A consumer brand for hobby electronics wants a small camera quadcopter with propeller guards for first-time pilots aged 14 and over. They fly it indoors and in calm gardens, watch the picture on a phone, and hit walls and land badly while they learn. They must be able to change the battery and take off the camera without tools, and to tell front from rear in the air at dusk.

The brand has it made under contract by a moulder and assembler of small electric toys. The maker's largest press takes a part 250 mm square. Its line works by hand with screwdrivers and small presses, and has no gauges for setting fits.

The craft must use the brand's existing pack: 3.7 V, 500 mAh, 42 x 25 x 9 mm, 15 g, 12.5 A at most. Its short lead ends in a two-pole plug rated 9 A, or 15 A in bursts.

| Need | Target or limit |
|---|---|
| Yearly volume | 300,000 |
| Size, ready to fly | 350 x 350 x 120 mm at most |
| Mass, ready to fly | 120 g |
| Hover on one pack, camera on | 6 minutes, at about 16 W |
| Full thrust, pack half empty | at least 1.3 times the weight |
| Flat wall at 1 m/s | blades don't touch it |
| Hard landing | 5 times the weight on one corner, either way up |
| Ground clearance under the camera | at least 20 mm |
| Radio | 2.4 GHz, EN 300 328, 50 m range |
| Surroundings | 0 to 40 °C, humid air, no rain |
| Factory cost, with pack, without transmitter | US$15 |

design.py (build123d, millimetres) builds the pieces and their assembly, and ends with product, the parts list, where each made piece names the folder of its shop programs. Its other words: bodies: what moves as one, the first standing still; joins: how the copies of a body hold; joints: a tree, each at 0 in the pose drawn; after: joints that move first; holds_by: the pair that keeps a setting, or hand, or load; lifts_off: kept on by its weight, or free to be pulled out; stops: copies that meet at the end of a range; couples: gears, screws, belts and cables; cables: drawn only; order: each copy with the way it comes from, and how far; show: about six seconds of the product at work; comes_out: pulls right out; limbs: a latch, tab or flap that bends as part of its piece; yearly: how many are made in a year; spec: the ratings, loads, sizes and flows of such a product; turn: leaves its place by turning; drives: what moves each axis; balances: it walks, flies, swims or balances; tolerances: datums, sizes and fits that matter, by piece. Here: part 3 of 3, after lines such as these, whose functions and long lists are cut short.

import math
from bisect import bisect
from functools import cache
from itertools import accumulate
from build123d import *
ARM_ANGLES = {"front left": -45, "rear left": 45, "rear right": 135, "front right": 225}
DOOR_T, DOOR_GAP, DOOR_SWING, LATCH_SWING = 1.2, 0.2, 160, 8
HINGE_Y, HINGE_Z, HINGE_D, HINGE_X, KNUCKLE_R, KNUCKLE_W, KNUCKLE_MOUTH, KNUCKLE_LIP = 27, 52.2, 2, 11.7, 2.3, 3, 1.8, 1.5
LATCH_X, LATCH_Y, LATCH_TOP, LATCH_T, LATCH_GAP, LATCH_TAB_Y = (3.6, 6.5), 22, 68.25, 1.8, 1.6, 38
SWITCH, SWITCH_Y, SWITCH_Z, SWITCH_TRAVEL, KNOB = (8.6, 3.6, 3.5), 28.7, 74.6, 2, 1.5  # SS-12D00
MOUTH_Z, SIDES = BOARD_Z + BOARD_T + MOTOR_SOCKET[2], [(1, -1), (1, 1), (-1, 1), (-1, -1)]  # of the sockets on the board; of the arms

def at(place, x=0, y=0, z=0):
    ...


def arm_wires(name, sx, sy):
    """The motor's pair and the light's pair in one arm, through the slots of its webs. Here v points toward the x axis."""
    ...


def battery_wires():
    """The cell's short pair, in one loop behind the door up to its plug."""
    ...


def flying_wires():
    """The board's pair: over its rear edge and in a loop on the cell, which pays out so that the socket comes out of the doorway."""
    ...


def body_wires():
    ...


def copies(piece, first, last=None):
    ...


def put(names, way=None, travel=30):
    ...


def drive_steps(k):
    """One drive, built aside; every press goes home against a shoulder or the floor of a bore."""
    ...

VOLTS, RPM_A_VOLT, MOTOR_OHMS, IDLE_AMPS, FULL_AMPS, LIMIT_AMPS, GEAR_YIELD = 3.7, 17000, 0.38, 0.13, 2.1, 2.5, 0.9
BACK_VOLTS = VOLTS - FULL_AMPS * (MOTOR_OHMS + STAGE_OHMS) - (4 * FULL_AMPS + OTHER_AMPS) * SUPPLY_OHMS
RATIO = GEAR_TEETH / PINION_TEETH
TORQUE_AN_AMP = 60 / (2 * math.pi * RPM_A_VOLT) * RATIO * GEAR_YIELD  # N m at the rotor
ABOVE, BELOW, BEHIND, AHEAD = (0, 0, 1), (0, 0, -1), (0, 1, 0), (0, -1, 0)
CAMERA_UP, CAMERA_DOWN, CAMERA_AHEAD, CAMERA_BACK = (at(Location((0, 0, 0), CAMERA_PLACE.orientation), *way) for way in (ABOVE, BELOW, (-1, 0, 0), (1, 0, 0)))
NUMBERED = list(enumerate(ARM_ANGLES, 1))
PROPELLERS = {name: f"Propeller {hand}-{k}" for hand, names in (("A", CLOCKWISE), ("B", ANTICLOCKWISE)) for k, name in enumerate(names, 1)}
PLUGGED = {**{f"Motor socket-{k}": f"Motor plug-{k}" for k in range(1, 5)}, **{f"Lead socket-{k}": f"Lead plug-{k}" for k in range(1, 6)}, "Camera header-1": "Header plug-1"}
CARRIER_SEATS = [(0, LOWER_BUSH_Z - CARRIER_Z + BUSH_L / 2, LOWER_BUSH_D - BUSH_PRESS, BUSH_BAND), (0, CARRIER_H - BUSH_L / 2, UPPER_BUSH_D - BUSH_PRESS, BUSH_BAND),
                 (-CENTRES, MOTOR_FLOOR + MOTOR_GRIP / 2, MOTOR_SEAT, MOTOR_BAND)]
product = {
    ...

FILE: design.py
    "limbs": [{"name": "latch", "of": "Battery door-1", "box": [[-LATCH_X[1] - 0.2, LATCH_Y + LATCH_T, LATCH_TOP - LATCH_T - 0.5], [LATCH_X[1] + 0.2, LATCH_TAB_Y + 1, LATCH_TOP + 2]],
               "at": [0, LATCH_Y + LATCH_T, LATCH_TOP - LATCH_T / 2], "axis": [-1, 0, 0], "range": [0, LATCH_SWING]}],
    "couples": [{"follows": f"{name} motor", "drive": f"{name} rotor", "ratio": -RATIO, "between": [f"Pinion-{k}", f"Rotor gear-{k}"]} for k, name in NUMBERED],
    # At full throttle on a half-empty cell a rotor takes 5.7 mNm at 6,330 rpm and lifts 0.5 N, 1.5 times the weight in all; it hovers at 5,150 rpm and 3.8 mNm.
    # The peak is what the controller's current limit allows.
    "drives": [{"joint": f"{name} rotor", "by": [f"Motor-{k}", f"Motor rotor-{k}"], "rated": round(TORQUE_AN_AMP * (FULL_AMPS - IDLE_AMPS), 4),
                "peak": round(TORQUE_AN_AMP * (LIMIT_AMPS - IDLE_AMPS), 4), "speed": round(6 * BACK_VOLTS * RPM_A_VOLT / RATIO)} for k, name in NUMBERED],
    "balances": True,
    # VBAT: the cell, 3.7 V, 12.5 A at most, on an AWG 22 pair, a plug for 9 A (15 A in bursts) and a flying AWG 22 pair that is soldered into J1.
    #   4.4 A at hover, 8.8 A at full throttle, 10.4 A for a moment with all motors at their limit. The cell's protection board cuts it off when shorted, flat or hot.
    # VSW: VBAT through the main transistor Q6, whose gate the power switch pulls low (J10, two black leads). With the switch off, all is dead, the motors too.
    #   Four motors, 2.1 A each: low-side transistors Q1 to Q4 (21 A) with 3 A freewheel diodes, plugs J2 to J5 (3 A), a red and blue or white and black pair through each arm.
    #   A shunt under each transistor goes to an input of U1, which holds a motor to 2.5 A (stalled, it would draw 8 A).
    #   A free rotor reaches that limit too, on a fresh cell and at high duty: U1 cuts all four only if one stays there for 0.3 s at under 60% duty.
    #   Four light boards, 2 LEDs and 18 mA each: Q5, plugs J6 to J9, a red and yellow pair through each arm.
    #   Camera, 0.25 A: plug J11 (supply, shutter signal, ground), three leads through the camera socket; a ribbon joins its sensor.
    # +3V0: regulator U4, on VBAT through Q7 (switched with Q6), 30 mA, for controller U1, six-axis sensor U2 and 2.4 GHz radio U3 with its wire aerial on J12.
    # There are no brakes, encoders or stop button: the controller cuts the motors on zero throttle, lost signal, low voltage or a blocked rotor.
    "cables": [lead for name, side in zip(ARM_ANGLES, SIDES) for lead in arm_wires(name, *side)] + battery_wires() + flying_wires() + body_wires(),
    "order": [
        *[step for k, _ in NUMBERED for step in drive_steps(k)],
        {"group": "switch", "steps": [put(["Switch board-1"]), put(["Power switch-1", "Switch knob-1"], BEHIND, 10)]},
        {"group": "nose", "steps": [put(["Camera nose-1"]), put(["Lens module-1"], CAMERA_BACK, 12), put(["Lens ring-1"], CAMERA_AHEAD, 5)]},
        # The ribbon is latched while the case is still open
        {"group": "camera", "steps": [put(["Camera bottom-1"]), put(["Camera module-1"], CAMERA_UP, 12), put(["Board strap-1"], CAMERA_UP, 8), put(copies("Camera screw", 1, 2), CAMERA_UP, 10),
                                      put(["@nose"], CAMERA_AHEAD, 4), put(["Camera top-1"], CAMERA_UP, 12), put(copies("Camera screw", 3, 4), CAMERA_DOWN, 14), put(copies("Camera screw", 5, 6), CAMERA_AHEAD, 12)]},
        {"group": "controller", "steps": [put(["Main board-1"]), put(list(PLUGGED), ABOVE, 5), put(["Aerial-1"], ABOVE, 5), put(copies("Board grommet", 1, 4), ABOVE, 5)]},
        put(["Lower shell-1"]),
        put(copies("Front light cover", 1, 2) + copies("Rear light cover", 1, 2), ABOVE, 20),
        put(copies("Light board", 1, 4), ABOVE, 15),
        put(["Camera socket-1"], ABOVE),
        put(["@switch"], ABOVE, 15),
        *[put([f"@drive {k}"], ABOVE, 15) for k, _ in NUMBERED],
        # The leads are pressed into their slots and plugged in before the shell is closed
        put(["@controller"], ABOVE, 15), put(copies("Board screw", 1, 4), ABOVE, 18), put(list(PLUGGED.values()), ABOVE, 12),
        put(["Upper shell-1"], ABOVE), put(copies("Shell screw", 1, 26), BELOW, 35),
        put(copies("Leg", 1, 4), BELOW, 12), put(copies("Leg screw", 1, 4), BELOW, 25),
        put(copies("Guard", 1, 4), ABOVE, 22), put(copies("Guard screw", 1, 4), ABOVE, 15),
        put(list(PROPELLERS.values()), ABOVE, 15), put(copies("Propeller screw", 1, 4), ABOVE, 12),
        # The flying lead is soldered in with the board's sockets, and hangs out of the doorway until the cell is plugged to it
        {"group": "plugs", "steps": [put(["Battery socket-1"]), put(["Battery plug-1"], BEHIND, 8)]},
        put(["Battery-1"], BEHIND, 60), put(["@plugs"], BEHIND, 25), {**put(["Battery door-1"], BEHIND, 12), "turn": {"at": [0, HINGE_Y, HINGE_Z], "axis": [-1, 0, 0], "angle": 90}},
        put(["@camera"], BELOW, 10), put(["Camera plug-1"], BELOW, 8),
    ],
    "show": [{"move": {"switch": SWITCH_TRAVEL}, "seconds": 0.3}, {"light": True, "seconds": 0.4},
             {"move": {f"{name} rotor": 360 for name in ARM_ANGLES}, "seconds": 1.6, "steady": True},
             {"move": {f"{name} rotor": 2880 for name in ARM_ANGLES}, "seconds": 4, "steady": True}],
    "tolerances": {"Drive carrier": {"features": [{"at": at(Location(), x, 0, z), "d": round(d, 2), "size": band} for x, z, d, band in CARRIER_SEATS]}},
    "spec": {"size": [315, 315, 105], "grams": 120, "volts": VOLTS, "watts": 16, "run_hours": 0.1},
}
